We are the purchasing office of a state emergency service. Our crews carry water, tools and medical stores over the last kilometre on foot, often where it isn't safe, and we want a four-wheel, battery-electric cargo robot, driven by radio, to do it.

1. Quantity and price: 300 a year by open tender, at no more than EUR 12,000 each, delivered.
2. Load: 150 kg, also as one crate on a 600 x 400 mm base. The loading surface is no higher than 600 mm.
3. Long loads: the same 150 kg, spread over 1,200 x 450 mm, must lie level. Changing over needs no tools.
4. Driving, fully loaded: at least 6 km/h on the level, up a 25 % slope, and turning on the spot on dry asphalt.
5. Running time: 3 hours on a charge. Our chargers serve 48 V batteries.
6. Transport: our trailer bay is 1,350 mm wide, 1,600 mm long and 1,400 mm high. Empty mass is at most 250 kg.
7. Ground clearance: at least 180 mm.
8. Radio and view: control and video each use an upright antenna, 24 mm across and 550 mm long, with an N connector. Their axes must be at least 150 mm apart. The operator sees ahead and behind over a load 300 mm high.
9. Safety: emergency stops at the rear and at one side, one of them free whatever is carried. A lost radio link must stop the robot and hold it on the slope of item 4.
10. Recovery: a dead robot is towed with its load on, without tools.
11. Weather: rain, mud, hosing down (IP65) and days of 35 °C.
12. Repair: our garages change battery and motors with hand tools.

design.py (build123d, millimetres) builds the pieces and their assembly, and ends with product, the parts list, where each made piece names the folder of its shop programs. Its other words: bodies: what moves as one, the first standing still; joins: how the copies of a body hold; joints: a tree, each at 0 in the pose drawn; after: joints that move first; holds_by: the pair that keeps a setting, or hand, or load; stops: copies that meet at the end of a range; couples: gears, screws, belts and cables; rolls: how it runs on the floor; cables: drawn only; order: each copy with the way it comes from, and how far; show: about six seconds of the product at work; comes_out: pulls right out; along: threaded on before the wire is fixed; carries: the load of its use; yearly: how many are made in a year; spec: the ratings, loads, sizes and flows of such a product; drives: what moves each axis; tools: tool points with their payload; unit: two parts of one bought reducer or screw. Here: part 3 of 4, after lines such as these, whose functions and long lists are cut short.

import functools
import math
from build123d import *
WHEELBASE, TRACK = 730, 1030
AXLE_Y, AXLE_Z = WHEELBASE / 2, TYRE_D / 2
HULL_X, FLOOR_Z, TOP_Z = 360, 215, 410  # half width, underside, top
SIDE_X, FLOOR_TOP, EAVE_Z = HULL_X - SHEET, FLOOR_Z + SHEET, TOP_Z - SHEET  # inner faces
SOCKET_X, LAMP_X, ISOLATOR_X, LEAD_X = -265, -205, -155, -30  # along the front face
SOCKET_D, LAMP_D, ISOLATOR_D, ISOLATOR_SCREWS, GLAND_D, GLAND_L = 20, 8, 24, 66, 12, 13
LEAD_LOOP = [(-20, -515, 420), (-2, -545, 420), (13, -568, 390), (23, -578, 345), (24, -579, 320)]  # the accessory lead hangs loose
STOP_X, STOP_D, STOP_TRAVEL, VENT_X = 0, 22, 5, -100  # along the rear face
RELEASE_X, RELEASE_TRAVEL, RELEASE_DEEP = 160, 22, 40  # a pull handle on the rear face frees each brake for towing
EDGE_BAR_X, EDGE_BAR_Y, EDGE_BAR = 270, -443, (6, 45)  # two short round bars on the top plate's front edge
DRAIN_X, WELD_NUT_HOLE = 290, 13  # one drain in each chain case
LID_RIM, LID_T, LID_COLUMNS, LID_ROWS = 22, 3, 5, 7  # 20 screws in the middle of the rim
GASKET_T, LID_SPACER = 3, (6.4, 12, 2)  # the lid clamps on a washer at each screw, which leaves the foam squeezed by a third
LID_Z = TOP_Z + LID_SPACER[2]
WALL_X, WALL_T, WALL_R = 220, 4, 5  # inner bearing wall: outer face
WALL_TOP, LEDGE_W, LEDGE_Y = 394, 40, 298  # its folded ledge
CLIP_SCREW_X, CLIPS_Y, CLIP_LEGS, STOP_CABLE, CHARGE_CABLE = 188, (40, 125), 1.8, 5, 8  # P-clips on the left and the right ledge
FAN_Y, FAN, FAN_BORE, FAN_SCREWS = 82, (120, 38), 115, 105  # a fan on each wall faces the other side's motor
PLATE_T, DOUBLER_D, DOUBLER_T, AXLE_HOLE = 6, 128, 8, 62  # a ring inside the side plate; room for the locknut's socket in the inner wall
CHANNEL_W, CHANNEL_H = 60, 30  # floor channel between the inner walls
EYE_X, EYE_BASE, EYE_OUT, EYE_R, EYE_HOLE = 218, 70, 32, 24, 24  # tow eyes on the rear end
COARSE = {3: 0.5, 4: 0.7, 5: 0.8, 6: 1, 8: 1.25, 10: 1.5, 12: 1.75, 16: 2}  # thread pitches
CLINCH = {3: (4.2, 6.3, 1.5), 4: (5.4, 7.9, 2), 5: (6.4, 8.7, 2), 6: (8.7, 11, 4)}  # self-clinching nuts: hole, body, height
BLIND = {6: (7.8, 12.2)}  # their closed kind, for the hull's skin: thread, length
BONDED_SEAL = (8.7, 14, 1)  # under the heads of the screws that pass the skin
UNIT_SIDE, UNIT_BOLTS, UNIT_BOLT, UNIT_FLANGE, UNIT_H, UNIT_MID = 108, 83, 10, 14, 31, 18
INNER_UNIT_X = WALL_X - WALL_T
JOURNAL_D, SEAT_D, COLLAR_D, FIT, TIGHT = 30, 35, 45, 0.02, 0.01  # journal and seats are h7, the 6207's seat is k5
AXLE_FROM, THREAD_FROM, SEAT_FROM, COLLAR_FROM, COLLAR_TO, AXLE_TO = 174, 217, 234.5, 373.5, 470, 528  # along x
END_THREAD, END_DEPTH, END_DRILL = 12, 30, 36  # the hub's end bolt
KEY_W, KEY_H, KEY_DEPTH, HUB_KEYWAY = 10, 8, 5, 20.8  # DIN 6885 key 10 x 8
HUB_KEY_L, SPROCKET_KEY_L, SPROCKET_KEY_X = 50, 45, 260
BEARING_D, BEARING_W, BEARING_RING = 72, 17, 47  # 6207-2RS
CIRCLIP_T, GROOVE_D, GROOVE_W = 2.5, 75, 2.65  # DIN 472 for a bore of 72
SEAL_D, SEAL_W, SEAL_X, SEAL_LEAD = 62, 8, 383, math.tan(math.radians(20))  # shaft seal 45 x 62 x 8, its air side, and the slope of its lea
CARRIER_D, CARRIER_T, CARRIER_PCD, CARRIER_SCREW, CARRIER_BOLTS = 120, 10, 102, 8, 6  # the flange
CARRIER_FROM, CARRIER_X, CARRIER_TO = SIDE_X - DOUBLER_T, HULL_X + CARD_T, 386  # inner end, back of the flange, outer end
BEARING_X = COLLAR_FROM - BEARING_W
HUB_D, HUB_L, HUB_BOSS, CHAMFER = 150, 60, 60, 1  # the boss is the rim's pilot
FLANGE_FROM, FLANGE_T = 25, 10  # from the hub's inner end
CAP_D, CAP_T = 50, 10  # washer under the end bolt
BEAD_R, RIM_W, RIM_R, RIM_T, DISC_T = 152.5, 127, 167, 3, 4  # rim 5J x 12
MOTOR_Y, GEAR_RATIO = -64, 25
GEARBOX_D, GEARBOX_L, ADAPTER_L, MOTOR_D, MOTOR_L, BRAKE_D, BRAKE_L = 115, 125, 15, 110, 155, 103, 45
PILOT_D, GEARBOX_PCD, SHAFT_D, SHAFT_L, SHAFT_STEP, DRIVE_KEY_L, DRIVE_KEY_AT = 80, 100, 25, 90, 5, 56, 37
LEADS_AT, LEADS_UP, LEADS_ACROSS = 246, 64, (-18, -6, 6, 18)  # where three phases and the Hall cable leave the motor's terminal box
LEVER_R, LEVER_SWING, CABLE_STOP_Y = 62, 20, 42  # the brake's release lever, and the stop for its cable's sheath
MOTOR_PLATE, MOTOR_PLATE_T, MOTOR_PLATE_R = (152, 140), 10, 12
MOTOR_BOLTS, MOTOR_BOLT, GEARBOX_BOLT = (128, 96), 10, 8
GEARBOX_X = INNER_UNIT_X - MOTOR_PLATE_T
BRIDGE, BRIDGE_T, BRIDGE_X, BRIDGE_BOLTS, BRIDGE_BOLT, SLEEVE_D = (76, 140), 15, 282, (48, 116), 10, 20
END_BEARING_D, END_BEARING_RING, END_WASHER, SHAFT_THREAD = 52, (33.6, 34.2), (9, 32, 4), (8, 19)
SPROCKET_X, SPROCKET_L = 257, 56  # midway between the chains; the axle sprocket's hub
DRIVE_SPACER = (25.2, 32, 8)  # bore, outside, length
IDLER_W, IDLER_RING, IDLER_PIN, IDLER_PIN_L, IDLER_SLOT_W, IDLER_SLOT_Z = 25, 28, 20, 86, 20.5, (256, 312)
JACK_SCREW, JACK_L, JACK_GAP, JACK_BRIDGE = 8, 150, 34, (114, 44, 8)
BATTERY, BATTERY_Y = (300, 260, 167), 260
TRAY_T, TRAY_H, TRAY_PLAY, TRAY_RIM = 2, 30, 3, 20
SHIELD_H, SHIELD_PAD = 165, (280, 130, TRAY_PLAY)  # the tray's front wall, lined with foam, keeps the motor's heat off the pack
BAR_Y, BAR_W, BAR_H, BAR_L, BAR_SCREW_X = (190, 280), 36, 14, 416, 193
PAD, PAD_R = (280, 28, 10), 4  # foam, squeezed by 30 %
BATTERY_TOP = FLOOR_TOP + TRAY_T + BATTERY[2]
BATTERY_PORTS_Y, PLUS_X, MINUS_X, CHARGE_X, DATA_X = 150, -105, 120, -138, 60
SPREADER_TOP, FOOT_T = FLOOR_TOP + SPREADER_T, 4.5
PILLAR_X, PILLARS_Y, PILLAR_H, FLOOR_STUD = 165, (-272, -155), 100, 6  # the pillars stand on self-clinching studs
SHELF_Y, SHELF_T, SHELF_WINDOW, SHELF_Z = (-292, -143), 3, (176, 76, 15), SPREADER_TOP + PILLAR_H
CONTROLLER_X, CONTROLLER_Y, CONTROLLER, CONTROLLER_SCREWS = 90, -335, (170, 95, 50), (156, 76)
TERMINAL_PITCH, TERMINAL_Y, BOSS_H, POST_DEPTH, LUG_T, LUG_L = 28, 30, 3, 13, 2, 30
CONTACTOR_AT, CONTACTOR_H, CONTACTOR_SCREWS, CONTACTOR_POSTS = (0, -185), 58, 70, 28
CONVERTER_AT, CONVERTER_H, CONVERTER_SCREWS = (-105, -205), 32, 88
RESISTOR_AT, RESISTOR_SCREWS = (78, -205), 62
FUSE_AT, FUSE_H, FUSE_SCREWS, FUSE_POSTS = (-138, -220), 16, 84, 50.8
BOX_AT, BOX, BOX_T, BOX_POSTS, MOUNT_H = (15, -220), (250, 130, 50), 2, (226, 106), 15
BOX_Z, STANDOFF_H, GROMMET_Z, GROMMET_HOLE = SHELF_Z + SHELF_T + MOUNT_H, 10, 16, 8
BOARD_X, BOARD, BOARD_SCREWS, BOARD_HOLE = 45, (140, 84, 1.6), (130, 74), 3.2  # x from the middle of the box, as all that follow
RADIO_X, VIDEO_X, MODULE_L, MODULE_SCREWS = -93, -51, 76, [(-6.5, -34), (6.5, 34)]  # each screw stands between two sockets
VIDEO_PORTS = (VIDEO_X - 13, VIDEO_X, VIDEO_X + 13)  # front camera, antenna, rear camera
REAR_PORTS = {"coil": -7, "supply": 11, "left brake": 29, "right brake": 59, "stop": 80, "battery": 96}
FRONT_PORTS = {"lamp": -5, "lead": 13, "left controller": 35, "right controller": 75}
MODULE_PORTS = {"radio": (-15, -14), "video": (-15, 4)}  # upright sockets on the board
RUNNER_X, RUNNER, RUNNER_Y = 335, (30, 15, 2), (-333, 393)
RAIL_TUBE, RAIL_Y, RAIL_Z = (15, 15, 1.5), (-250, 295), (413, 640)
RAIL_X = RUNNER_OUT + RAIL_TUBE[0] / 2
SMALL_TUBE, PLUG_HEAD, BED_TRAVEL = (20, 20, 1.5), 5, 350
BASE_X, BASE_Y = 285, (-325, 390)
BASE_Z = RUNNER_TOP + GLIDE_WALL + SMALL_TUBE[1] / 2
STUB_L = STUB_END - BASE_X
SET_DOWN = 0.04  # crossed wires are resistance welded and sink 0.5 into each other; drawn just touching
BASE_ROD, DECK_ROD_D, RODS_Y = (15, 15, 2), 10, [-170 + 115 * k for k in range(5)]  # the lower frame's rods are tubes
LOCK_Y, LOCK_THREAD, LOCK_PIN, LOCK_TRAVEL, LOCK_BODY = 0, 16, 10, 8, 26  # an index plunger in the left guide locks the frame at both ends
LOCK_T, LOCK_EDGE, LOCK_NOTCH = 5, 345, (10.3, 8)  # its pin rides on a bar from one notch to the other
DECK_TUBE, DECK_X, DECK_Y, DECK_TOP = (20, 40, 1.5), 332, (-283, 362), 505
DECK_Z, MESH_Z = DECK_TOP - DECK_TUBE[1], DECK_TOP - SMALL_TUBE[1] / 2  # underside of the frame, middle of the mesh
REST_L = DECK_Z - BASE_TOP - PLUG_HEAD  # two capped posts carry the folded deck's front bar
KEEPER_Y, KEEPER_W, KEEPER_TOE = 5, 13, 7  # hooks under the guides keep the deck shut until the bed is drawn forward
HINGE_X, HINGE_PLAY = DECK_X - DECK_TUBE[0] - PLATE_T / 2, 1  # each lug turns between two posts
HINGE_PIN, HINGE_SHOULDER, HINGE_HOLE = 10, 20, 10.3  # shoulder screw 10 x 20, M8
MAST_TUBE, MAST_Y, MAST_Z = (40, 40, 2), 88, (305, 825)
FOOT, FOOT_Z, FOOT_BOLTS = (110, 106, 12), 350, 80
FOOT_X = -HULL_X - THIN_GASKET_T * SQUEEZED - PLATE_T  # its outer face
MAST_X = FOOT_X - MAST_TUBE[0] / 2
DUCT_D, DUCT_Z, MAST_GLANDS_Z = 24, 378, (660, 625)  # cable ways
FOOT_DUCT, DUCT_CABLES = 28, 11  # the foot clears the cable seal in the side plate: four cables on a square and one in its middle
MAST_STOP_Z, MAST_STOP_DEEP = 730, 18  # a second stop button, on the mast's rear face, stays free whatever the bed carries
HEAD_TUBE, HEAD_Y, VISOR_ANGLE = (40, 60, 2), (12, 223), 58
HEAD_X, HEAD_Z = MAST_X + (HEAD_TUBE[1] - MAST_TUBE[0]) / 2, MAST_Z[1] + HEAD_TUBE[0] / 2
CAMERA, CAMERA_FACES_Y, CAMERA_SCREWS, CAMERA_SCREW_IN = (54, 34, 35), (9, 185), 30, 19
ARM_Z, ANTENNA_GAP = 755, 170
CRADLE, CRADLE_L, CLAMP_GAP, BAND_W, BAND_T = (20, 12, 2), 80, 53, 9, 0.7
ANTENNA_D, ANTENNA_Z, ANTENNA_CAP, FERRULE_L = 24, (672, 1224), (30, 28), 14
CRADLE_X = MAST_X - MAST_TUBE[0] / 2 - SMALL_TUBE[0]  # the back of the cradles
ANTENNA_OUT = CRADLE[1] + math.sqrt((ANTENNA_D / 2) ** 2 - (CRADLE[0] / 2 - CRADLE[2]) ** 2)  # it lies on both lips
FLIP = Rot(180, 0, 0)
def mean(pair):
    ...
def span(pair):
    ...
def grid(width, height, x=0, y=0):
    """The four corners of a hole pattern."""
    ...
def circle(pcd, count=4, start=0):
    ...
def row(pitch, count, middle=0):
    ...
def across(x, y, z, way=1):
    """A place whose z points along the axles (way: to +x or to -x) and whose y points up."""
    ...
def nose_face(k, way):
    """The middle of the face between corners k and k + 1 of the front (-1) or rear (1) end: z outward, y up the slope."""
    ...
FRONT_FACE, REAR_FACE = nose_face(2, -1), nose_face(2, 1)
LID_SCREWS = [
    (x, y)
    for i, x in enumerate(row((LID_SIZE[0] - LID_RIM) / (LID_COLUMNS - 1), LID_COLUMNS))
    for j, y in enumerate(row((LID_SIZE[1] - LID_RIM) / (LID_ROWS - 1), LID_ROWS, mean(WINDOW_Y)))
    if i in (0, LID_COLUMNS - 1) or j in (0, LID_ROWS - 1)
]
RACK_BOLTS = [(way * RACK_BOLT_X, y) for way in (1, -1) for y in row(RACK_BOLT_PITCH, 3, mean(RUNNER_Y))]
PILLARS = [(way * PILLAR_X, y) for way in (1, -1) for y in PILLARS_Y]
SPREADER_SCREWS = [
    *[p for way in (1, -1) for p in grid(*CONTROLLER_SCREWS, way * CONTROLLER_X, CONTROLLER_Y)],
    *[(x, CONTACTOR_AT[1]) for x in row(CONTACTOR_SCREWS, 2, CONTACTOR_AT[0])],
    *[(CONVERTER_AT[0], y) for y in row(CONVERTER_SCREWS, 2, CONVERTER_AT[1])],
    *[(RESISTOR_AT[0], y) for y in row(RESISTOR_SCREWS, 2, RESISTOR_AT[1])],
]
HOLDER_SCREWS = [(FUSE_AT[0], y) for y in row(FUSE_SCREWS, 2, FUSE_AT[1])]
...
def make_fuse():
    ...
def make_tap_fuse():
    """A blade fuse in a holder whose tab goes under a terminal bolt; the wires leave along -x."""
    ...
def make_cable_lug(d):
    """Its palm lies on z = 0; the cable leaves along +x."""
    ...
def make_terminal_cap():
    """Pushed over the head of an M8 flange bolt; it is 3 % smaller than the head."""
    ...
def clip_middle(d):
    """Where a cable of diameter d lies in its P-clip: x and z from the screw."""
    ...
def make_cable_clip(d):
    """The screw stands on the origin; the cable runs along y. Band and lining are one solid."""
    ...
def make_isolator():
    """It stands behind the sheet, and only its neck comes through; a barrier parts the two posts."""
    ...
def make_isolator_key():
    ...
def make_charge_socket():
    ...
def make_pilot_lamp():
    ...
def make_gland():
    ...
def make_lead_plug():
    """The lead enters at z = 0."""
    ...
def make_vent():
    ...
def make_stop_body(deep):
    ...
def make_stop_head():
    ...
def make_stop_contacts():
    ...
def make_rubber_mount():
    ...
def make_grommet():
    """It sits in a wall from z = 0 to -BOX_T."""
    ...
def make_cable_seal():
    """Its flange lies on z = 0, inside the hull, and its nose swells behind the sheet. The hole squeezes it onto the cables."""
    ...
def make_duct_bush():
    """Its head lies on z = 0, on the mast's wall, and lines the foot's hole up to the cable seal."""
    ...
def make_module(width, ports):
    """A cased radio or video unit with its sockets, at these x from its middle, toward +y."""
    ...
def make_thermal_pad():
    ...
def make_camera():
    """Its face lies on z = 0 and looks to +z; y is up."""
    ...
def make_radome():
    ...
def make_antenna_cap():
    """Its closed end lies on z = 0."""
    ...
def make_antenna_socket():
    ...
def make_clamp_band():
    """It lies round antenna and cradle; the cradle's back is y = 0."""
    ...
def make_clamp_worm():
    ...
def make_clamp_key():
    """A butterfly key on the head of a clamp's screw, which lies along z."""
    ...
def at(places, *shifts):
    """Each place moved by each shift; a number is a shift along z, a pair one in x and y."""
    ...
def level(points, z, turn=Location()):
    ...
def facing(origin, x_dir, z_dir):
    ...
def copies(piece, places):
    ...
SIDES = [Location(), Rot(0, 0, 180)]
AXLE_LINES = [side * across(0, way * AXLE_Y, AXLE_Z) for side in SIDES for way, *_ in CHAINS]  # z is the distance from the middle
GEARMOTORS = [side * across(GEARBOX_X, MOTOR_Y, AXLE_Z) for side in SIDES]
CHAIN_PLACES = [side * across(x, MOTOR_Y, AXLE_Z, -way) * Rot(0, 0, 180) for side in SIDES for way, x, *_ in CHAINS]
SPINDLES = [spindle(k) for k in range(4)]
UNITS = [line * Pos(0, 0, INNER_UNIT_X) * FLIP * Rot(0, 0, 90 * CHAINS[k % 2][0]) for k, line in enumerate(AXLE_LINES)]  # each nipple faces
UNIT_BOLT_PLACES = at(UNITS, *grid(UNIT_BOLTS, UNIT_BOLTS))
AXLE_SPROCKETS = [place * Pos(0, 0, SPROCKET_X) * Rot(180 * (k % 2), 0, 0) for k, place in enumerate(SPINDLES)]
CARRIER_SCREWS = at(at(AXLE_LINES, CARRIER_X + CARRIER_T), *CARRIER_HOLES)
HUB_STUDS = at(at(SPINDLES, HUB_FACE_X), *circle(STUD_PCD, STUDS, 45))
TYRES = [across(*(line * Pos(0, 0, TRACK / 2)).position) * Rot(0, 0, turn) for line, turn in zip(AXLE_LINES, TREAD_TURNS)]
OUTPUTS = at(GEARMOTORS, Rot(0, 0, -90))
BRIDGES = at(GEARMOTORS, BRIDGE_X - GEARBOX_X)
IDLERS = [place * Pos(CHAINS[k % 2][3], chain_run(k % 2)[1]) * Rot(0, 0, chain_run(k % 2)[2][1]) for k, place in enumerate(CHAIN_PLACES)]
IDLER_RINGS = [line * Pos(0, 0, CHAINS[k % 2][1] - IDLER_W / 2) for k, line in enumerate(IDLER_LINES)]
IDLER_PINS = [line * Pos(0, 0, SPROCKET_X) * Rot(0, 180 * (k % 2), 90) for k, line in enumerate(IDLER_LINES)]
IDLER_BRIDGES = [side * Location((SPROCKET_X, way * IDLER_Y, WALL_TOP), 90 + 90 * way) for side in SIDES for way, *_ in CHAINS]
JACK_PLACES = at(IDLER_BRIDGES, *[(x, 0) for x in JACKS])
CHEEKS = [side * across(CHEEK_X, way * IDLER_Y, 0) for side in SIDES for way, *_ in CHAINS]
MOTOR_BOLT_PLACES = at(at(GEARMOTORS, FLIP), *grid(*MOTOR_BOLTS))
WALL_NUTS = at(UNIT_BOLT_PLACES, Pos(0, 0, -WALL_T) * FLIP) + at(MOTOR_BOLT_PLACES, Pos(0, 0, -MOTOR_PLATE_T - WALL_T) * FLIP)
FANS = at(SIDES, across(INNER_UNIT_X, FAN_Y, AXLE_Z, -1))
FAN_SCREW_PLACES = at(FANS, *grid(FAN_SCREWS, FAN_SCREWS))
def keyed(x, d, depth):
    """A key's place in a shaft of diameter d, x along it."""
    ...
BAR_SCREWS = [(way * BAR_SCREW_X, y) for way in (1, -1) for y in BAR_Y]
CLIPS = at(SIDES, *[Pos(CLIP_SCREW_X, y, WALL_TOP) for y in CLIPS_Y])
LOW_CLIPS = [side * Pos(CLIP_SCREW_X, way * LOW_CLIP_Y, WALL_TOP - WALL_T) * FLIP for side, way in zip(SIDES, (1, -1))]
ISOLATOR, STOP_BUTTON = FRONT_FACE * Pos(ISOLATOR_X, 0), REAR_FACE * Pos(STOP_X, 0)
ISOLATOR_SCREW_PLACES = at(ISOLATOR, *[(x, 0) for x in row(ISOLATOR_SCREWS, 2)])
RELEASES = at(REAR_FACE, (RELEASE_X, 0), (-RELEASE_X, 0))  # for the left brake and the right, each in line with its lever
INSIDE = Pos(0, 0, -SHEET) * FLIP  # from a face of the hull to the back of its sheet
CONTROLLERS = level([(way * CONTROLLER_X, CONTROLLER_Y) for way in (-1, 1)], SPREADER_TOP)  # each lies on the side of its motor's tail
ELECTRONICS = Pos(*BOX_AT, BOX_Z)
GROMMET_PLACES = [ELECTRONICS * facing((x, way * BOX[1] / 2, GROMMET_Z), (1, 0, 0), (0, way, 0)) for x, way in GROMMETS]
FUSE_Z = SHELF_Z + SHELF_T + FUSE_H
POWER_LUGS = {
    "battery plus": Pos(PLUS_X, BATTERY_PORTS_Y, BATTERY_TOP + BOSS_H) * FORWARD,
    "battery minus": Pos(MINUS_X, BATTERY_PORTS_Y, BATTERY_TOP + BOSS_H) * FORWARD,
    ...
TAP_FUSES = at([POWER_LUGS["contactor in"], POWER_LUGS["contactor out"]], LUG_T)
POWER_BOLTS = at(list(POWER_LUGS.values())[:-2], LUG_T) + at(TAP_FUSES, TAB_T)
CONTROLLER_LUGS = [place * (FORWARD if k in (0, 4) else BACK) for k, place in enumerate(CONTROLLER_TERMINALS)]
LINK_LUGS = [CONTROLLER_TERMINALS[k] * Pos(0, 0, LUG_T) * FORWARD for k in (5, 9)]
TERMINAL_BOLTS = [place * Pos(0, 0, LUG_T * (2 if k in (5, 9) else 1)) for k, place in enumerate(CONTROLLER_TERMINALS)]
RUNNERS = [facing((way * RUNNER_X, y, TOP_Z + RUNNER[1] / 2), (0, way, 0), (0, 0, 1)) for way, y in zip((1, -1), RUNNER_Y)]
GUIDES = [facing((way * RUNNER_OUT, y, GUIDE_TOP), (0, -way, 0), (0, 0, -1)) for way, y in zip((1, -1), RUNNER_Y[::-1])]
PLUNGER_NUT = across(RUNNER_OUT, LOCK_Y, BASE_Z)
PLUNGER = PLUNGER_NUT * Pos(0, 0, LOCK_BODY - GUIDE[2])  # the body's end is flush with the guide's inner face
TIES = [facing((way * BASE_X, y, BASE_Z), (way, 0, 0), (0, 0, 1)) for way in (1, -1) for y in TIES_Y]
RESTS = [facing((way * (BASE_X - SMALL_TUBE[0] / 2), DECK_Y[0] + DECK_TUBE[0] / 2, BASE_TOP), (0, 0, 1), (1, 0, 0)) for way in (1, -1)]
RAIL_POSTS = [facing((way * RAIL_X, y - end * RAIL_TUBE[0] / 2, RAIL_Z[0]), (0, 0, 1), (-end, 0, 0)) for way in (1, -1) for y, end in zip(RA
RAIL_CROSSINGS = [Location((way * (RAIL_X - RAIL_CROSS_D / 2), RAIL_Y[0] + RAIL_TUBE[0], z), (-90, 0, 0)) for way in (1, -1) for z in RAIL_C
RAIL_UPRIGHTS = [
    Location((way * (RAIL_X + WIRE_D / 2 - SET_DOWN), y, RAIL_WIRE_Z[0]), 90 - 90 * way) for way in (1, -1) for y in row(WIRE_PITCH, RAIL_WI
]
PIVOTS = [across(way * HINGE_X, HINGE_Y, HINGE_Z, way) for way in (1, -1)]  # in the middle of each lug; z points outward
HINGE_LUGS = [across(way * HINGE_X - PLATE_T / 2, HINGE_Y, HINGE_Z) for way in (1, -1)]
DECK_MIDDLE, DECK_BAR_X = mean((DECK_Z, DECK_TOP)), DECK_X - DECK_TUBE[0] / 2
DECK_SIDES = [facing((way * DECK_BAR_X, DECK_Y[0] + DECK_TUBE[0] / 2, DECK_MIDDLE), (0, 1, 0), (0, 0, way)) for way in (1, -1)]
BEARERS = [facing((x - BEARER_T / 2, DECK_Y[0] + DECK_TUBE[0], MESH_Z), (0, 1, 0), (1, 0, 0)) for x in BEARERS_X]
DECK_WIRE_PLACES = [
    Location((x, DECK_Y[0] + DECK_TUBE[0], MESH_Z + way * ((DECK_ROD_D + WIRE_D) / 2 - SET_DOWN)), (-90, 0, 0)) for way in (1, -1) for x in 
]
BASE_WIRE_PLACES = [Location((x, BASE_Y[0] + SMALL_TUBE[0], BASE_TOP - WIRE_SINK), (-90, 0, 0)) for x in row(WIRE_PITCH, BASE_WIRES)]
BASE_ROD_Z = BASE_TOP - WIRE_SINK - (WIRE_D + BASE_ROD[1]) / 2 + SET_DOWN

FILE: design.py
def crosswise(x, y, z):
    """Places on the left and the right for a plate that stands across the robot from y rearward, its x outward and its y up."""
    return [facing((way * x, y + PLATE_T * (way > 0), z), (way, 0, 0), (0, -way, 0)) for way in (1, -1)]


def frame_bars(half, ends, z, tube, turns):
    """Two opposite bars of a mitred frame: the ends (turns 0 and 180) or the sides (-90 and 90)."""
    along, out = (half, span(ends) / 2) if turns[0] == 0 else (span(ends) / 2, half)
    return [Pos(0, mean(ends), z) * Rot(0, 0, turn) * Pos(tube[0] / 2 - along, out - tube[0] / 2) for turn in turns]


def tube_ends(places, length):
    """Places for plugs in both ends of tubes."""
    return at(places, facing((0, 0, 0), (0, 1, 0), (-1, 0, 0)), facing((length, 0, 0), (0, 1, 0), (1, 0, 0)))


MAST = facing((MAST_X, MAST_Y, MAST_Z[0]), (0, 0, 1), (1, 0, 0))
FOOT_PLACE = across(FOOT_X, MAST_Y, FOOT_Z)
FOOT_SCREWS = at(across(FOOT_X, MAST_Y, FOOT_Z, -1), *grid(FOOT_BOLTS, FOOT_BOLTS))
MAST_GLANDS = [facing((MAST_X, MAST_Y + MAST_TUBE[0] / 2, z), (1, 0, 0), (0, 1, 0)) for z in MAST_GLANDS_Z]
MAST_STOP = facing((MAST_X, MAST_Y + MAST_TUBE[0] / 2 + WELD_NUTS[STOP_D][1], MAST_STOP_Z), (1, 0, 0), (0, 1, 0))
ARM = facing((CRADLE_X + SMALL_TUBE[0] / 2, MAST_Y - (ANTENNA_GAP + CRADLE[0]) / 2, ARM_Z), (0, 1, 0), (0, 0, 1))
CRADLES = [Pos(CRADLE_X, y, ARM_Z) * Rot(0, 0, 90) for y in row(ANTENNA_GAP, 2, MAST_Y)]
ANTENNAS = at(CRADLES, Pos(0, ANTENNA_OUT, ANTENNA_Z[0] - ARM_Z))
CLAMPS = at(CRADLES, *row(CLAMP_GAP, 2))
CLAMP_KEYS = at(CLAMPS[:2], Location((-11.5, -BAND_T - 4.6, 0), (0, -90, 0)) * Rot(0, 0, 60))  # on the front antenna only
CAMERA_Z = HEAD_Z - HEAD_TUBE[0] / 2 + HEAD_TUBE[2] + CAMERA[1] / 2
CAMERA_SCREW_PLACES = level([(x, y) for y in CAMERA_SCREWS_Y for x in row(CAMERA_SCREWS, 2, HEAD_X)], MAST_Z[1], FLIP)
CAMERAS = [facing((HEAD_X, y, CAMERA_Z), (-way, 0, 0), (0, way, 0)) for y, way in zip(CAMERA_FACES_Y, (-1, 1))]

if __name__ == "__main__":
    assembly = Compound(children=[
        Location() * make_tub(),  # Tub-1
        across(SIDE_X, 0, 0) * make_left_side_plate(),  # Left side plate-1
        across(-HULL_X, 0, 0) * make_right_side_plate(),  # Right side plate-1
        *copies(make_doubler(), at(AXLE_LINES, CARRIER_FROM)),  # Doubler
        *copies(make_inner_wall(), at(SIDES, across(INNER_UNIT_X, 0, 0))),  # Inner wall
        *copies(make_idler_cheek(), CHEEKS),  # Idler cheek
        *copies(make_idler_bridge(), IDLER_BRIDGES),  # Idler bridge
        Pos(0, 0, FLOOR_TOP + CHANNEL_H) * FLIP * make_floor_channel(),  # Floor channel-1
        Pos(0, BATTERY_Y, FLOOR_TOP) * make_battery_tray(),  # Battery tray-1
        Pos(0, 0, EAVE_Z) * make_top_plate(),  # Top plate-1
        *copies(make_tow_eye(), at(nose_face(1, 1), *[facing((x - PLATE_T / 2, 0, 0), (0, 1, 0), (1, 0, 0)) for x in (-EYE_X, EYE_X)])),  # Tow eye
        *copies(make_blind_nut(6), level(LID_SCREWS, EAVE_Z, FLIP)),  # Blind nut M6
        *copies(make_edge_bar(), [across(x - EDGE_BAR[1] / 2, EDGE_BAR_Y, TOP_Z + EDGE_BAR[0] / 2 - SET_DOWN) for x in (-EDGE_BAR_X, EDGE_BAR_X)]),  # Edge bar
        *copies(make_clinch_nut(6), level(BAR_SCREWS, WALL_TOP - WALL_T, FLIP)),  # Clinch nut M6
        *copies(make_weld_boss(), level(RACK_BOLTS, EAVE_Z, FLIP) + at(FOOT_SCREWS, Pos(0, 0, FOOT_X + SIDE_X) * FLIP)),  # Weld nut M8
        *copies(make_plain_nut(10, *WELD_NUTS[10]), WALL_NUTS),  # Weld nut M10
        *copies(make_plain_nut(12, *WELD_NUTS[12]), level([(DRAIN_X, 0), (-DRAIN_X, 0)], FLOOR_TOP) + MAST_GLANDS),  # Weld nut M12
        *copies(make_floor_stud(), level(PILLARS, FLOOR_Z)),  # Floor stud
        *copies(make_drain_plug(), level([(DRAIN_X, 0), (-DRAIN_X, 0)], FLOOR_Z, FLIP)),  # Drain plug
        Pos(0, 0, TOP_Z) * make_lid_gasket(),  # Lid gasket-1
        Pos(0, 0, LID_Z) * make_lid(),  # Lid-1
        *copies(make_ring(*LID_SPACER), level(LID_SCREWS, TOP_Z)),  # Lid spacer
        *copies(make_button_screw(6, 14), level(LID_SCREWS, LID_Z + LID_T)),  # Lid screw

        *copies(make_bearing_housing(), UNITS),  # Bearing housing
        *copies(make_bearing_ring(), at(SPINDLES, Pos(0, 0, INNER_UNIT_X) * FLIP)),  # Bearing inner ring
        *copies(make_flange_bolt(UNIT_BOLT, 30), at(UNIT_BOLT_PLACES, UNIT_FLANGE)),  # Inner bearing bolt
        *copies(make_axle(), at(SPINDLES, AXLE_FROM)),  # Axle
        *copies(make_axle_spacer(), at(SPINDLES, SPROCKET_X + SPROCKET_L / 2)),  # Axle spacer
        *copies(make_axle_sprocket(), AXLE_SPROCKETS),  # Axle sprocket
        *copies(make_key(KEY_W, KEY_H, SPROCKET_KEY_L), at(SPINDLES, keyed(SPROCKET_KEY_X, SEAT_D, KEY_DEPTH))),  # Sprocket key
        *copies(make_axle_nut(), at(SPINDLES, Pos(0, 0, SPROCKET_X - SPROCKET_L / 2) * FLIP)),  # Axle locknut
        *copies(make_carrier_gasket(), at(AXLE_LINES, HULL_X)),  # Carrier gasket
        *copies(make_seal_carrier(), at(AXLE_LINES, CARRIER_FROM)),  # Seal carrier
        *copies(make_shaft_seal(), at(AXLE_LINES, Pos(0, 0, SEAL_X) * FLIP)),  # Shaft seal
        *copies(make_ring(BEARING_RING + 0.1, BEARING_D, BEARING_W), at(AXLE_LINES, BEARING_X)),  # Axle bearing outer ring
        *copies(make_ring(SEAT_D, BEARING_RING, BEARING_W), at(SPINDLES, BEARING_X)),  # Axle bearing inner ring
        *copies(make_circlip(), at(AXLE_LINES, BEARING_X - GROOVE_W)),  # Circlip
        *copies(make_ring(*BONDED_SEAL), CARRIER_SCREWS),  # Bonded seal M8
        *copies(make_cap_screw(CARRIER_SCREW, 25), at(CARRIER_SCREWS, BONDED_SEAL[2])),  # Carrier screw

        *copies(make_mud_shield(), at(AXLE_LINES, CARRIER_TO + 0.5)),  # Mud shield
        *copies(make_key(KEY_W, KEY_H, HUB_KEY_L), at(SPINDLES, keyed(HUB_KEY_X, SEAT_D, KEY_DEPTH))),  # Hub key
        *copies(make_hub(), at(SPINDLES, COLLAR_TO)),  # Hub
        *copies(make_wheel_stud(), at(HUB_STUDS, Pos(0, 0, -FLANGE_T) * FLIP)),  # Wheel stud
        *copies(make_hub_washer(), at(SPINDLES, COLLAR_TO + HUB_L)),  # Hub washer
        *copies(make_flange_bolt(END_THREAD, 35), at(SPINDLES, COLLAR_TO + HUB_L + CAP_T)),  # Hub bolt
        *copies(make_rim(), at(SPINDLES, TRACK / 2)),  # Rim
        *copies(make_inner_tube(), TYRES),  # Inner tube
        *copies(make_tyre(), TYRES),  # Tyre
        *copies(make_wheel_nut(), at(HUB_STUDS, DISC_T)),  # Wheel nut

        *copies(make_gearbox_case(), GEARMOTORS),  # Gearbox case
        *copies(make_gearbox_output(), OUTPUTS),  # Gearbox output
        *copies(make_motor_stator(), GEARMOTORS),  # Motor stator
        *copies(make_motor_rotor(), GEARMOTORS),  # Motor rotor
        *copies(make_motor_brake(), GEARMOTORS),  # Motor brake
        *copies(make_brake_lever(), GEARMOTORS),  # Brake lever
        *copies(make_motor_plate(), GEARMOTORS),  # Motor plate
        *copies(make_hex_bolt(GEARBOX_BOLT, 25), at(at(GEARMOTORS, MOTOR_PLATE_T), *circle(GEARBOX_PCD, start=45))),  # Gearbox bolt
        *copies(make_flange_bolt(MOTOR_BOLT, 25), MOTOR_BOLT_PLACES),  # Motor bolt
        *copies(make_key(8, 7, DRIVE_KEY_L), at(OUTPUTS, keyed(DRIVE_KEY_AT, SHAFT_D, 4))),  # Drive key
        *copies(make_drive_sprocket(), at(OUTPUTS, SPROCKET_X - GEARBOX_X)),  # Drive sprocket
        *copies(make_drive_spacer(), at(BRIDGES, -DRIVE_SPACER[2])),  # Drive spacer
        *copies(make_bridge_sleeve(), at(at(GEARMOTORS, MOTOR_PLATE_T), *grid(*BRIDGE_BOLTS))),  # Bridge sleeve
        *copies(make_bearing_bridge(), BRIDGES),  # Bearing bridge
        *copies(make_ring(END_BEARING_RING[1], END_BEARING_D, BRIDGE_T), BRIDGES),  # Drive bearing outer ring
        *copies(make_ring(SHAFT_D, END_BEARING_RING[0], BRIDGE_T), BRIDGES),  # Drive bearing inner ring
        *copies(make_cap_screw(BRIDGE_BOLT, 90), at(at(BRIDGES, BRIDGE_T), *grid(*BRIDGE_BOLTS))),  # Bridge screw
        *copies(make_ring(*END_WASHER), at(BRIDGES, BRIDGE_T)),  # Shaft washer
        *copies(make_hex_bolt(SHAFT_THREAD[0], 20), at(BRIDGES, BRIDGE_T + END_WASHER[2])),  # Shaft bolt
        *copies(make_chain(0), CHAIN_PLACES[0::2]),  # Short chain
        *copies(make_chain(1), CHAIN_PLACES[1::2]),  # Long chain
        *copies(make_idler_wheel(), IDLERS),  # Idler sprocket
        *copies(make_ring(IDLER_PIN + 0.2, IDLER_RING, IDLER_W), IDLER_RINGS),  # Idler inner ring
        *copies(make_idler_pin(), IDLER_PINS),  # Idler pin
        *copies(make_hex_bolt(JACK_SCREW, JACK_L), at(JACK_PLACES, JACK_BRIDGE[2])),  # Jack screw
        *copies(make_plain_nut(JACK_SCREW, *JACK_NUT), at(JACK_PLACES, FLIP)),  # Jack nut
        *copies(make_fan_frame(), FANS),  # Fan frame
        *copies(make_fan_rotor(), FANS),  # Fan rotor
        *copies(make_cap_screw(4, 45), at(FAN_SCREW_PLACES, FAN[1])),  # Fan screw

        Pos(0, BATTERY_Y, FLOOR_TOP + TRAY_T) * make_battery(),  # Battery-1
        Location((0, BATTERY_Y - BATTERY[1] / 2, FLOOR_TOP + SHIELD_H - 5 - SHIELD_PAD[1] / 2), (90, 0, 0)) * make_shield_pad(),  # Shield pad-1
        *copies(make_battery_bar(), level([(0, y) for y in BAR_Y], WALL_TOP)),  # Battery bar
        *copies(make_battery_pad(), level([(0, y) for y in BAR_Y], WALL_TOP - PAD[2])),  # Battery pad
        *copies(make_flange_bolt(6, 12), level(BAR_SCREWS, WALL_TOP + TRAY_T)),  # Bar bolt
        *copies(make_cable_clip(STOP_CABLE), CLIPS[:2] + LOW_CLIPS),  # Cable clip
        *copies(make_cable_clip(CHARGE_CABLE), CLIPS[2:]),  # Charging cable clip
        *copies(make_button_screw(5, 10), at(CLIPS + LOW_CLIPS, CLIP_LEGS)),  # Clip screw
        Pos(0, 0, FLOOR_TOP) * make_heat_spreader(),  # Heat spreader-1
        *copies(make_motor_controller(), CONTROLLERS),  # Motor controller
        Pos(*CONTACTOR_AT, SPREADER_TOP) * make_contactor(),  # Contactor-1
        Pos(*CONVERTER_AT, SPREADER_TOP) * make_converter(),  # Converter-1
        Pos(*RESISTOR_AT, SPREADER_TOP) * make_resistor(),  # Precharge resistor-1
        *copies(make_cap_screw(5, 12), level(SPREADER_SCREWS, SPREADER_TOP + FOOT_T) + level(HOLDER_SCREWS, SHELF_Z + SHELF_T + FOOT_T)),  # Cap screw M5
        *copies(make_pillar(6, 13, PILLAR_H, 14), level(PILLARS, SPREADER_TOP)),  # Shelf pillar
        Pos(0, 0, SHELF_Z) * make_shelf(),  # Shelf-1
        *copies(make_flange_bolt(6, 12), level(PILLARS, SHELF_Z + SHELF_T)),  # Shelf bolt
        *copies(make_clinch_nut(5), level(HOLDER_SCREWS, SHELF_Z, FLIP) + at(CLIPS + LOW_CLIPS, Pos(0, 0, -WALL_T) * FLIP)),  # Clinch nut M5
        *copies(make_clinch_nut(4), level(grid(*BOX_POSTS, *BOX_AT), SHELF_Z, FLIP) + at(FAN_SCREW_PLACES, Pos(0, 0, -WALL_T) * FLIP)),  # Clinch nut M4
        Pos(*FUSE_AT, SHELF_Z + SHELF_T) * make_fuse_holder(),  # Fuse holder-1
        Pos(*FUSE_AT, FUSE_Z) * make_fuse(),  # Main fuse-1
        *copies(make_cable_lug(8), POWER_LUGS.values()),  # Cable lug M8
        *copies(make_tap_fuse(), TAP_FUSES),  # Tap fuse
        *copies(make_flange_bolt(8, 12), POWER_BOLTS),  # Terminal bolt M8
        *copies(make_terminal_cap(), POWER_BOLTS[:2] + POWER_BOLTS[4:6]),  # Terminal cap
        *copies(make_cable_lug(6), CONTROLLER_LUGS + LINK_LUGS),  # Cable lug M6
        *copies(make_flange_bolt(6, 12), TERMINAL_BOLTS),  # Terminal bolt M6
        *copies(make_rubber_mount(), at(at(ELECTRONICS, -MOUNT_H), *grid(*BOX_POSTS))),  # Rubber mount
        ELECTRONICS * make_electronics_box(),  # Electronics box-1
        *copies(make_ring(3, CLINCH[3][0], STANDOFF_H), at(ELECTRONICS, *BOX_STANDOFFS)),  # Standoff
        *copies(make_grommet(), GROMMET_PLACES),  # Grommet
        ELECTRONICS * Pos(BOARD_X, 0, STANDOFF_H) * make_controller_board(),  # Controller board-1
        ELECTRONICS * Pos(RADIO_X, 0, STANDOFF_H) * make_module(34, [0]),  # Radio receiver-1
        ELECTRONICS * Pos(VIDEO_X, 0, BOX_T) * make_thermal_pad(),  # Thermal pad-1
        ELECTRONICS * Pos(VIDEO_X, 0, STANDOFF_H) * make_module(42, [x - VIDEO_X for x in VIDEO_PORTS]),  # Video unit-1
        *copies(make_button_screw(3, 6), at(at(ELECTRONICS, STANDOFF_H + BOARD[2]), *BOX_STANDOFFS)),  # Button screw M3
        *copies(make_pillar(4, 7, BOX[2] - BOX_T, 10), at(at(ELECTRONICS, BOX_T), *grid(*BOX_POSTS))),  # Box pillar
        ELECTRONICS * Pos(0, 0, BOX[2]) * make_box_lid(),  # Box lid-1
        *copies(make_button_screw(4, 8), at(at(ELECTRONICS, BOX[2] + BOX_T), *grid(*BOX_POSTS)) + CAMERA_SCREW_PLACES),  # Button screw M4

        ISOLATOR * make_isolator(),  # Isolator-1
        ISOLATOR * Rot(0, 0, 8) * make_isolator_key(),  # Isolator key-1
        *copies(make_button_screw(5, 10), ISOLATOR_SCREW_PLACES),  # Isolator screw
        FRONT_FACE * Pos(SOCKET_X, 0) * make_charge_socket(),  # Charging socket-1
        FRONT_FACE * Pos(SOCKET_X, 0) * INSIDE * make_plain_nut(SOCKET_D, 24, 3),  # Socket nut-1
        FRONT_FACE * Pos(LAMP_X, 0) * make_pilot_lamp(),  # Pilot lamp-1
        FRONT_FACE * Pos(LAMP_X, 0) * INSIDE * make_plain_nut(LAMP_D, 13, 4),  # Lamp nut-1
        *copies(make_gland(), [FRONT_FACE * Pos(LEAD_X, 0), *at(MAST_GLANDS, WELD_NUTS[12][1])]),  # Cable gland
        Pos(*LEAD_LOOP[-1]) * make_lead_plug(),  # Lead plug-1
        REAR_FACE * Pos(VENT_X, 0) * make_vent(),  # Vent-1
        *copies(make_release_bush(), RELEASES),  # Release bush
        *copies(make_release_handle(), RELEASES),  # Release handle
        *copies(make_plain_nut(GLAND_D, 15, 2.8), at([FRONT_FACE * Pos(LEAD_X, 0), REAR_FACE * Pos(VENT_X, 0), *RELEASES], INSIDE)),  # Gland nut
        STOP_BUTTON * make_stop_body(13),  # Stop button body-1
        STOP_BUTTON * make_stop_head(),  # Stop button head-1
        STOP_BUTTON * INSIDE * make_ring(STOP_D, 29, 6),  # Stop button nut-1
        STOP_BUTTON * make_stop_contacts(),  # Stop contacts-1

        MAST * make_mast(),  # Mast-1
        FOOT_PLACE * make_mast_foot(),  # Mast foot-1
        MAST_STOP * FLIP * make_plain_nut(STOP_D, *WELD_NUTS[STOP_D]),  # Weld nut M22-1
        MAST_STOP * make_stop_body(MAST_STOP_DEEP),  # Mast stop body-1
        MAST_STOP * make_stop_head(),  # Mast stop head-1
        FOOT_PLACE * Pos(0, 0, PLATE_T) * make_foot_gasket(),  # Foot gasket-1
        across(-SIDE_X, MAST_Y, DUCT_Z) * make_cable_seal(),  # Cable seal-1
        across(FOOT_X, MAST_Y, DUCT_Z) * make_duct_bush(),  # Duct bush-1
        *copies(make_flange_bolt(8, 20), FOOT_SCREWS),  # Mast bolt
        tube_ends(MAST, 0)[0] * make_tube_plug(MAST_TUBE),  # Mast plug-1
        across(HEAD_X, HEAD_Y[0], HEAD_Z) * make_camera_head(),  # Camera head-1
        *copies(make_camera(), CAMERAS),  # Camera
        ARM * make_antenna_arm(),  # Antenna arm-1
        *copies(make_antenna_cradle(), CRADLES),  # Antenna cradle
        *copies(make_radome(), at(ANTENNAS, 4)),  # Antenna rod
        *copies(make_antenna_cap(), at(ANTENNAS, 0, Pos(0, 0, span(ANTENNA_Z)) * FLIP)),  # Antenna cap
        *copies(make_ring(ANTENNA_D, ANTENNA_D + 3, FERRULE_L), at(ANTENNAS, ANTENNA_CAP[1])),  # Antenna ferrule
        *copies(make_antenna_socket(), ANTENNAS),  # Antenna socket
        *copies(make_clamp_band(), CLAMPS),  # Clamp band
        *copies(make_clamp_worm(), CLAMPS),  # Clamp worm
        *copies(make_clamp_key(), CLAMP_KEYS),  # Clamp key

        *copies(make_runner(), RUNNERS),  # Runner
        *copies(make_button_screw(8, 16), level(RACK_BOLTS, TOP_Z + RUNNER[2])),  # Rack bolt
        *copies(make_tube_plug(RUNNER), tube_ends(RUNNERS, span(RUNNER_Y))[0::3]),  # Runner plug
        *copies(make_runner_cap(), crosswise(RUNNER_X, RUNNER_Y[1], TOP_Z)),  # Runner cap
        GUIDES[0] * make_left_guide(),  # Left guide-1
        GUIDES[1] * make_right_guide(),  # Right guide-1
        PLUNGER_NUT * make_plain_nut(LOCK_THREAD, *WELD_NUTS[LOCK_THREAD]),  # Weld nut M16-1
        PLUNGER_NUT * Pos(0, 0, WELD_NUTS[LOCK_THREAD][1]) * make_plain_nut(LOCK_THREAD, *LOCK_NUT),  # Plunger nut-1
        PLUNGER * make_plunger_body(),  # Plunger body-1
        PLUNGER * make_plunger(),  # Plunger-1
        *copies(make_rail_post(), RAIL_POSTS),  # Rail post
        *copies(make_rail_bar(), [across(way * RAIL_X, RAIL_Y[0] + RAIL_TUBE[0] / 2, RAIL_Z[1] - RAIL_TUBE[0] / 2) for way in (1, -1)]),  # Rail bar
        *copies(make_rail_cross_wire(), RAIL_CROSSINGS),  # Rail cross wire
        *copies(make_rail_wire(), RAIL_UPRIGHTS),  # Rail wire

        *copies(make_base_side_bar(), frame_bars(BASE_X, BASE_Y, BASE_Z, SMALL_TUBE, (-90, 90))),  # Base side bar
        *copies(make_base_end_bar(), frame_bars(BASE_X, BASE_Y, BASE_Z, SMALL_TUBE, (0, 180))),  # Base end bar
        *copies(make_base_rod(), level([(-BASE_INSIDE[0] / 2, y) for y in RODS_Y], BASE_ROD_Z)),  # Base rod
        *copies(make_base_wire(), BASE_WIRE_PLACES),  # Base wire
        *copies(make_stub(), TIES),  # Stub
        *copies(make_glide(), tube_ends(TIES, STUB_L)[1::2]),  # Glide
        Pos(0, 0, BASE_Z - LOCK_T / 2) * make_lock_plate(),  # Lock plate-1
        Pos(0, 0, BASE_Z - LOCK_T / 2) * make_lock_bar(),  # Lock bar-1
        *copies(make_deck_rest(), RESTS),  # Deck rest
        *copies(make_tube_plug(SMALL_TUBE), tube_ends(RESTS, REST_L)[1::2] + tube_ends(ARM, ANTENNA_GAP + CRADLE[0])),  # Small plug
        *copies(make_hinge_post(), at(PIVOTS, -HINGE_SHOULDER / 2, PLATE_T / 2 + HINGE_PLAY)),  # Hinge post
        *copies(make_shoulder_screw(), at(PIVOTS, -HINGE_SHOULDER / 2)),  # Hinge screw
        *copies(make_flange_nut(8), at(PIVOTS, Pos(0, 0, -HINGE_SHOULDER / 2) * FLIP)),  # Hinge nut
        *copies(make_deck_side_bar(), DECK_SIDES),  # Deck side bar
        *copies(make_tube_plug(DECK_TUBE), tube_ends(DECK_SIDES, DECK_SIDE_L)[1::2]),  # Deck plug
        frame_bars(DECK_X, DECK_Y, DECK_MIDDLE, DECK_TUBE, (0, 180))[1] * make_deck_end_bar(),  # Deck end bar-1
        Pos(-DECK_INSIDE[0] / 2, DECK_Y[1] - HINGE_BAR[0] / 2, MESH_Z) * make_deck_hinge_bar(),  # Deck hinge bar-1
        *copies(make_deck_bearer(), BEARERS),  # Deck bearer
        *copies(make_deck_rod(), level([(-DECK_INSIDE[0] / 2, y) for y in RODS_Y], MESH_Z, Rot(0, 90, 0))),  # Deck rod
        *copies(make_deck_wire(), DECK_WIRE_PLACES),  # Deck wire
        *copies(make_deck_keeper(), crosswise(DECK_BAR_X, KEEPER_Y - PLATE_T / 2, DECK_Z)),  # Deck keeper
        *copies(make_hinge_lug(), HINGE_LUGS),  # Hinge lug
    ])


# ---- Cables
def spot(place, x=0, y=0, z=0):
    return (place * Pos(x, y, z)).position


def cable(d, colour, *corners):
    """A cable on the hull through these corners, each rounded at a little over three diameters."""
    points, r = [Vector(c) for c in corners], 3.2 * d
    ways = [(b - a).normalized() for a, b in zip(points, points[1:])]
    through = [(points[0], ways[0])]
    for corner, before, after in zip(points[1:], ways, ways[1:]):
        half = math.radians(before.get_angle(after)) / 2
        cut, inward = r * math.tan(half), (after - before).normalized()
        through += [(corner - before * cut, before), (corner + inward * (r / math.cos(half) - r), (before + after).normalized()), (corner + after * cut, after)]
    through.append((points[-1], ways[-1]))
    return {"d": d, "finish": f"{colour} rubber", "through": [["hull", [round(v, 2) for v in p], [round(v, 4) for v in way]] for p, way in through]}


def hanging(fixed, points):
    """A cable that goes on through the air, in a smooth curve."""
    line = [Vector(fixed["through"][-1][1]), *map(Vector, points)]
    ways = [(b - a).normalized() for a, b in zip(line, line[2:] + line[-1:])]
    return {**fixed, "through": fixed["through"] + [["hull", list(p), [round(v, 4) for v in way]] for p, way in zip(points, ways)]}


def from_lug(lug, lead):
    """The mouth of a lug's barrel, and a corner so far ahead of it."""
    return [spot(lug, LUG_L, 0, 5), spot(lug, LUG_L + lead, 0, 5)]


def port(name):
    """The socket at the board's edge, and the corner outside its grommet."""
    x, way = (REAR_PORTS[name], 1) if name in REAR_PORTS else (FRONT_PORTS[name], -1)
    return [spot(ELECTRONICS, x, way * BOARD[1] / 2, GROMMET_Z), Vector(BOX_AT[0] + x, DROP_Y if way > 0 else -312, PORT_Z)]


DROP_Y, OVER_Z, PORT_Z = -134, 402, BOX_Z + GROMMET_Z  # cables drop between shelf and motor, and cross above the motors
LEADS_Z, HALL_RUN_X = AXLE_Z + LEADS_UP, 127  # the Hall cable passes inside the brake's bracket
STOP_CLIP, CHARGE_CLIP, LOW_CLIP = (spot(clip, clip_middle(d)[0], 0, clip_middle(d)[1])
                                    for clip, d in ((CLIPS[0], STOP_CABLE), (CLIPS[2], CHARGE_CABLE), (LOW_CLIPS[0], STOP_CABLE)))
DUCT_RISE, BUNDLE_Z = 20.5, 388  # the mast's cables climb over the right drive's bridge, then lie side by side


def motor_cables(k):
    """Three phases and the Hall cable of motor k, to the controller on the side of its tail."""
    way, found = 2 * k - 1, []
    for n, offset_y in enumerate(LEADS_ACROSS):
        start = Vector(way * (LEADS_AT - GEARBOX_X), -way * MOTOR_Y + offset_y, LEADS_Z)
        if n < 3:
            end, d, colour = from_lug(CONTROLLER_LUGS[3 - n if k == 0 else 6 + n], 0)[0], 6, ("yellow", "green", "blue")[n]
        else:
            end, d, colour = spot(CONTROLLERS[k], way * HALL_X, CONTROLLER[1] / 2 + 6, HALL_Z), 4, "black"
        x = way * min(abs(end.X), HALL_RUN_X)
        found.append(cable(d, colour, start, (x, start.Y, LEADS_Z), (x, DROP_Y, LEADS_Z), (end.X, DROP_Y, end.Z), end))
    return found

def brake_cable(k):
    top, (socket, outside) = spot(GEARMOTORS[k], 0, BRAKE_D / 2, BRAKE_TO + 33), port(("left brake", "right brake")[k])
    return cable(4, "black", top, (top.X, top.Y, OVER_Z + 4), (outside.X, -100, OVER_Z + 4), (outside.X, DROP_Y, OVER_Z + 4), outside, socket)


def release_cable(k):
    """A Bowden cable from the handle's rod, along the battery's side and through the brake's cable stop, to the lever's eye."""
    eye, side = spot(GEARMOTORS[k], 0, LEVER_R, LEVER_Z) + Vector(0, 7), ("left", "right")[k]
    run = cable(5, "black", spot(RELEASES[k], z=-RELEASE_DEEP), spot(RELEASES[k], z=-RELEASE_DEEP - 20), (eye.X, 340, eye.Z), eye)
    run["through"][0][0], run["through"][-1][0] = f"{side} release", f"{side} brake lever"
    return run


def out_of_the_mast(x, y, z):
    """From inside the mast through its foot, and over the right drive's bridge."""
    return [(x, y, z), (-344, y, z), (-322, y, z + DUCT_RISE)]


def down_the_mast(x, y, z, aside, port_x):
    """On over the motor plate and both motors, to a unit in the box."""
    end = spot(ELECTRONICS, port_x, 38, GROMMET_Z)
    return [*out_of_the_mast(x, y, z), (-176, y, z + DUCT_RISE), (-152, y + aside, BUNDLE_Z), (end.X, y + aside, BUNDLE_Z), (end.X, 45, BUNDLE_Z),
            (end.X, 10, OVER_Z - 4), (end.X, DROP_Y, OVER_Z - 4), (end.X, DROP_Y, PORT_Z), end]


def aerial_cable(k):
    """Antenna k, by a drip loop, through its gland: the front one to the video unit, the rear one to the receiver."""
    foot, z, inside = spot(ANTENNAS[k], z=-16), MAST_GLANDS_Z[1 - k], (MAST_X, row(DUCT_CABLES, 2, MAST_Y)[1 - k])
    if k == 0:
        loop = [(foot.X, foot.Y, z - 15), (foot.X + 15, 175, z - 15), (MAST_X, 175, z)]
    else:
        loop = [(foot.X, foot.Y, z - 35), (MAST_X, foot.Y + 15, z - 35), (MAST_X, foot.Y + 15, z)]
    return cable(5, "black", foot, *loop, (MAST_X, inside[1] - 2, z), (*inside, z - 100), *down_the_mast(*inside, DUCT_Z - DUCT_CABLES / 2, 0, (VIDEO_PORTS[1], RADIO_X)[k]))


def camera_cable(k):
    back, inside = spot(CAMERAS[k], z=-CAMERA[2]), (MAST_X + 6, row(DUCT_CABLES, 2, MAST_Y)[k])
    return cable(4, "black", (inside[0], back.Y, CAMERA_Z), (*inside, CAMERA_Z), *down_the_mast(*inside, DUCT_Z + DUCT_CABLES / 2, DUCT_CABLES / 2, VIDEO_PORTS[2 * k]))


def to_rear_stop(way):
    """Under the left (1) or right (-1) ledge and high over the rear axle, to that end of the rear stop button's contact block."""
    level_run = [(way * x, y, LOW_CLIP.Z) for x, y in ((169, 170), (LOW_CLIP.X, 210), (LOW_CLIP.X, 406))]
    return [*level_run, spot(REAR_FACE, STOP_X - way * 60, 0, -39), spot(REAR_FACE, STOP_X - way * 19, 0, -39)]


def tap_wire(k, aside, z, end):
    """From the top of tap fuse k across at height z, and down to a unit."""
    start = spot(TAP_FUSES[k], -12 - TAP_FUSE[0] / 2, aside, TAP_FUSE[2])
    return cable(2.5, "red", start, (start.X, start.Y, z), (end[0], end[1], z), end)


def module_cable(x, name):
    start, end = spot(ELECTRONICS, x, MODULE_PORTS[name][1], STANDOFF_H + 14), spot(ELECTRONICS, *MODULE_PORTS[name], STANDOFF_H + BOARD[2] + 2)
    return cable(3, "black", start, (start.X, start.Y, BOX_Z + 40), (end.X, end.Y, BOX_Z + 40), end)


def thin_wire(colour, start, z, end):
    """From the side of a terminal across at height z, and down to a unit."""
    return cable(2.5, colour, start, (mean((start.X, end[0])), mean((start.Y, end[1])), z), (end[0], end[1], z), end)


CONVERTER_TOP, RESISTOR_TOP = SPREADER_TOP + CONVERTER_H, SPREADER_TOP + 18

# 48 V rail, from the 60 Ah pack, 74 A at the motors' rating and 160 A for seconds, in silicone cable of 16 mm2:
#   pack + > 150 A fuse > isolator > contactor (bridged by the precharge resistor) > B+ of both controllers; pack - > B- of both.
#   Each 80 A controller feeds its motor by three 10 mm2 phases (74 A at peak torque) and reads its Hall sensors and thermistor by one cable.
#   A 5 A fuse on each of the contactor's posts guards the 1 mm2 wires to the resistor and the converter; both fans (0.15 A each) hang on the converter's input.
#   The charging socket goes by 2 x 2.5 mm2 to the pack's own fused charging port, 15 A; that board reports to the controller board by CAN.
# 12 V rail, 6.2 A at most, from the converter ahead of the contactor, to the controller board, which through its 7.5 A fuse feeds:
#   rear and mast stop buttons in series (2 x 0.75 mm2) > watchdog relay > contactor coil (0.5 A) and both brake coils (1.7 A each), each with its own low-side switch;
#   both controllers' CAN and enable lines, the pilot lamp, the accessory lead (1 A), the receiver, and the video unit with both cameras.
# The receiver and the video unit have one antenna each.
CABLES = [
    cable(8, "red", *from_lug(POWER_LUGS["battery plus"], 30), (FUSE_AT[0] - 8, 20, OVER_Z - 4), (FUSE_AT[0] - 12, -112, OVER_Z - 4),
        *from_lug(POWER_LUGS["fuse in"], 15)[::-1]),
    cable(8, "red", *from_lug(POWER_LUGS["fuse out"], 25), (-95, -345, 356), *from_lug(POWER_LUGS["isolator in"], 30)[::-1]),
    cable(8, "red", *from_lug(POWER_LUGS["isolator out"], 60), (-14, -360, 312), (-14, -285, 312), *from_lug(POWER_LUGS["contactor in"], 25)[::-1]),
    cable(8, "red", *from_lug(POWER_LUGS["contactor out"], 14), *from_lug(CONTROLLER_LUGS[5], 14)[::-1]),
    cable(8, "red", *from_lug(LINK_LUGS[0], 30), (-34, -365, 297), *from_lug(CONTROLLER_LUGS[0], 30)[::-1]),
    cable(8, "black", *from_lug(POWER_LUGS["battery minus"], 25), (146, 40, OVER_Z - 4), (146, DROP_Y, OVER_Z - 4), (146, DROP_Y, 284), from_lug(CONTROLLER_LUGS[9], 0)[0]),
    cable(8, "black", *from_lug(LINK_LUGS[1], 42), *from_lug(CONTROLLER_LUGS[4], 42)[::-1]),
    *motor_cables(0), *motor_cables(1), brake_cable(0), brake_cable(1),
    tap_wire(0, -3, 312, (-75, -195, CONVERTER_TOP)),
    thin_wire("black", spot(CONTROLLER_LUGS[4], -6, 0, 1), 294, (-75, -225, CONVERTER_TOP)),
    tap_wire(0, 3, 318, (RESISTOR_AT[0], -188, RESISTOR_TOP)),
    tap_wire(1, 0, 311, (RESISTOR_AT[0], -222, RESISTOR_TOP)),
    cable(3, "black", spot(FANS[0], 40, -55, FAN[1]), (165, FAN_Y - 40, 265), (165, 0, 254), (165, -60, 254), (165, -116, 238), (-115, -116, 238), (-115, CONVERTER_AT[1] + 37, 238)),
    cable(3, "black", spot(FANS[1], -40, -55, FAN[1]), (-165, -FAN_Y - 40, 265), (-120, -130, 265), (-120, -150, 250), (-120, CONVERTER_AT[1] + 37, 250)),
    cable(5, "black", *port("supply"), (26, DROP_Y, 290), (26, -125, 252), (-130, -125, 246), (-130, CONVERTER_AT[1] + 37, 246)),
    cable(4, "black", *port("coil"), (8, DROP_Y, SPREADER_TOP + 14), (8, CONTACTOR_AT[1] + 33, SPREADER_TOP + 14)),
    cable(STOP_CABLE, "black", *port("stop"), (95, DROP_Y, OVER_Z + 4), (STOP_CLIP.X, -80, OVER_Z + 4), (STOP_CLIP.X, 0, STOP_CLIP.Z), (STOP_CLIP.X, 145, STOP_CLIP.Z),
        *to_rear_stop(1)),
    cable(STOP_CABLE, "black", spot(MAST_STOP, -6, 9, 4 - MAST_STOP_DEEP), spot(MAST_STOP, -6, 25, 4 - MAST_STOP_DEEP), (MAST_X - 6, MAST_Y, MAST_STOP_Z - 55),
        *out_of_the_mast(MAST_X - 6, MAST_Y, DUCT_Z), (-185, MAST_Y, DUCT_Z + DUCT_RISE), (-185, 112, DUCT_Z + DUCT_RISE), (-169, 140, DUCT_Z + DUCT_RISE), *to_rear_stop(-1)),
    cable(4, "black", *port("battery"), (111, DROP_Y, OVER_Z - 8), (DATA_X, -20, OVER_Z - 8), (DATA_X, BATTERY_PORTS_Y - 12, BATTERY_TOP + 7)),
    cable(CHARGE_CABLE, "black", spot(FRONT_FACE, SOCKET_X + SOCKET_D / 2, 0, -12), spot(FRONT_FACE, SOCKET_X + 22, 0, -12), (-218, -438, 396), (CHARGE_CLIP.X, -375, CHARGE_CLIP.Z),
        (CHARGE_CLIP.X, -10, CHARGE_CLIP.Z), (CHARGE_X, 70, 396), (CHARGE_X, BATTERY_PORTS_Y - 12, BATTERY_TOP + 9)),
    cable(4, "black", *port("left controller"), (20, CONTROLLER_Y + CONTROL_Y, 330), spot(CONTROLLERS[0], 0, CONTROL_Y, 104),
        spot(CONTROLLERS[0], 0, CONTROL_Y, CONTROLLER[2] + 10)),
    cable(4, "black", port("right controller")[0], spot(CONTROLLERS[1], 0, CONTROL_Y, PORT_Z - SPREADER_TOP), spot(CONTROLLERS[1], 0, CONTROL_Y, CONTROLLER[2] + 10)),
    cable(3, "black", *port("lamp"), (-60, -365, 390), (-190, -385, 388), (LAMP_X, -428, 382), spot(FRONT_FACE, LAMP_X, 0, -28), spot(FRONT_FACE, LAMP_X, 0, -18)),
    hanging(cable(4, "black", *port("lead"), spot(FRONT_FACE, LEAD_X, 0, -60), spot(FRONT_FACE, LEAD_X, 0, 20)), LEAD_LOOP),
    module_cable(RADIO_X, "radio"), module_cable(VIDEO_X, "video"),
    aerial_cable(0), aerial_cable(1), camera_cable(0), camera_cable(1), release_cable(0), release_cable(1),
]


# ---- The product
def each(name, count, first=1):
    return [f"{name}-{k}" for k in range(first, first + count)]


def share(name, k, count=1):
    """The copies that belong to axle, side or group k."""
    return each(name, count, k * count + 1)


def thread(male, d, start, end, pitch=None):
    as_point = lambda p: list(p) if isinstance(p, tuple) else [0, 0, p]
    return {"male": male, "d": d, "pitch": pitch or COARSE[d], "from": as_point(start), "to": as_point(end)}


def post_threads(points, d, z, way=-1):
    return [thread(False, d, (x, y, z), (x, y, z + way * POST_DEPTH)) for x, y in points]


def made(folder, material, finish):
    return {"folder": folder, "material": material, "finish": finish}


def bought(name, material, finish, grams, *threads):
    return {"bought": name, "material": material, "finish": finish, "grams": grams, **({"threads": list(threads)} if threads else {})}


def flange_bolt(d, length, grams, kind="serrated"):
    return bought(f"{kind} hex flange bolt M{d} x {length}, class 8.8, zinc plated, DIN 6921", "steel", "zinc steel", grams, thread(True, d, -COARSE[d], -length))


def blind_nut(d, grams):
    return bought(f"blind self-clinching nut M{d}, closed end, for a {CLINCH[d][0]} hole", "steel", "zinc steel", grams, thread(False, d, -0.9, BLIND[d][0]))


def weld_nut(d, pitch, finish, grams):
    return bought(f"hexagon weld nut M{d} x {pitch}, {WELD_NUTS[d][0]} across flats, {WELD_NUTS[d][1]} high", S235, finish, grams, thread(False, d, 0, WELD_NUTS[d][1], pitch))


def flange_nut(d, grams):
    return bought(f"serrated flange nut M{d}, class 8, zinc plated, DIN 6923", "steel", "zinc steel", grams, thread(False, d, 0, FLANGED[d][2]))


def panel_nut(d, pitch, flats, height, grams):
    return bought(f"hex lock nut M{d}x{pitch}, {flats} across flats, {height} high", "brass", "nickel", grams, thread(False, d, 0, height, pitch))


def key(form, w, h, length, grams):
    return bought(f"parallel key DIN6885 {form} {w} x {h} x {length}, steel C45", "steel C45", "bright steel", grams)


def plug(size, grams):
    return bought(f"ribbed end plug for tube {size[0]} x {size[1]} x {size[2]}", "polyethylene", "black plastic", grams)


def pillar(d, length, depth, grams):
    return bought(f"hexagon spacer M{d} x {length}, tapped at both ends, aluminium", "aluminium", "aluminium", grams, thread(False, d, 0, depth),
        thread(False, d, length, length - depth))


GREEN, GREY, OLIVE, BLACK = "#1e4632 paint", "#565a68 paint", "#3f4526 paint", "black paint"
S235, S355, ALUMINIUM, EPDM = "mild steel S235", "structural steel S355", "aluminium 5052-H32", "rubber EPDM"
BEARING_UNIT = "flanged bearing unit UCF206, shaft 30, bolts 83 apart, with one dog-point grub screw"
AXLE_BEARING = "sealed deep-groove ball bearing 6207-2RS, 35 x 72 x 17"
WHEEL = "tractor wheel: tyre 6.50-12 R-1 with inner tube on steel rim 5J x 12, 4 x 114.3, 300 kg"
GEARMOTOR = "brushless motor 48 V 1.5 kW 3000 rpm with Hall sensors, planetary gearbox 25:1 with long tapped shaft, and spring brake 4 N m 12 V with hand release"
IDLER = "idler sprocket 10B-1, 13 teeth, on a sealed double-row ball bearing, bore 20"
AXIAL_FAN = "axial fan 120 x 120 x 38, 48 V 7 W, 185 m3/h, with closed corners and its own temperature control"
RELEASE = "twist-lock pull cable with T-handle, sealed bush M12 x 1.5, travel 22"
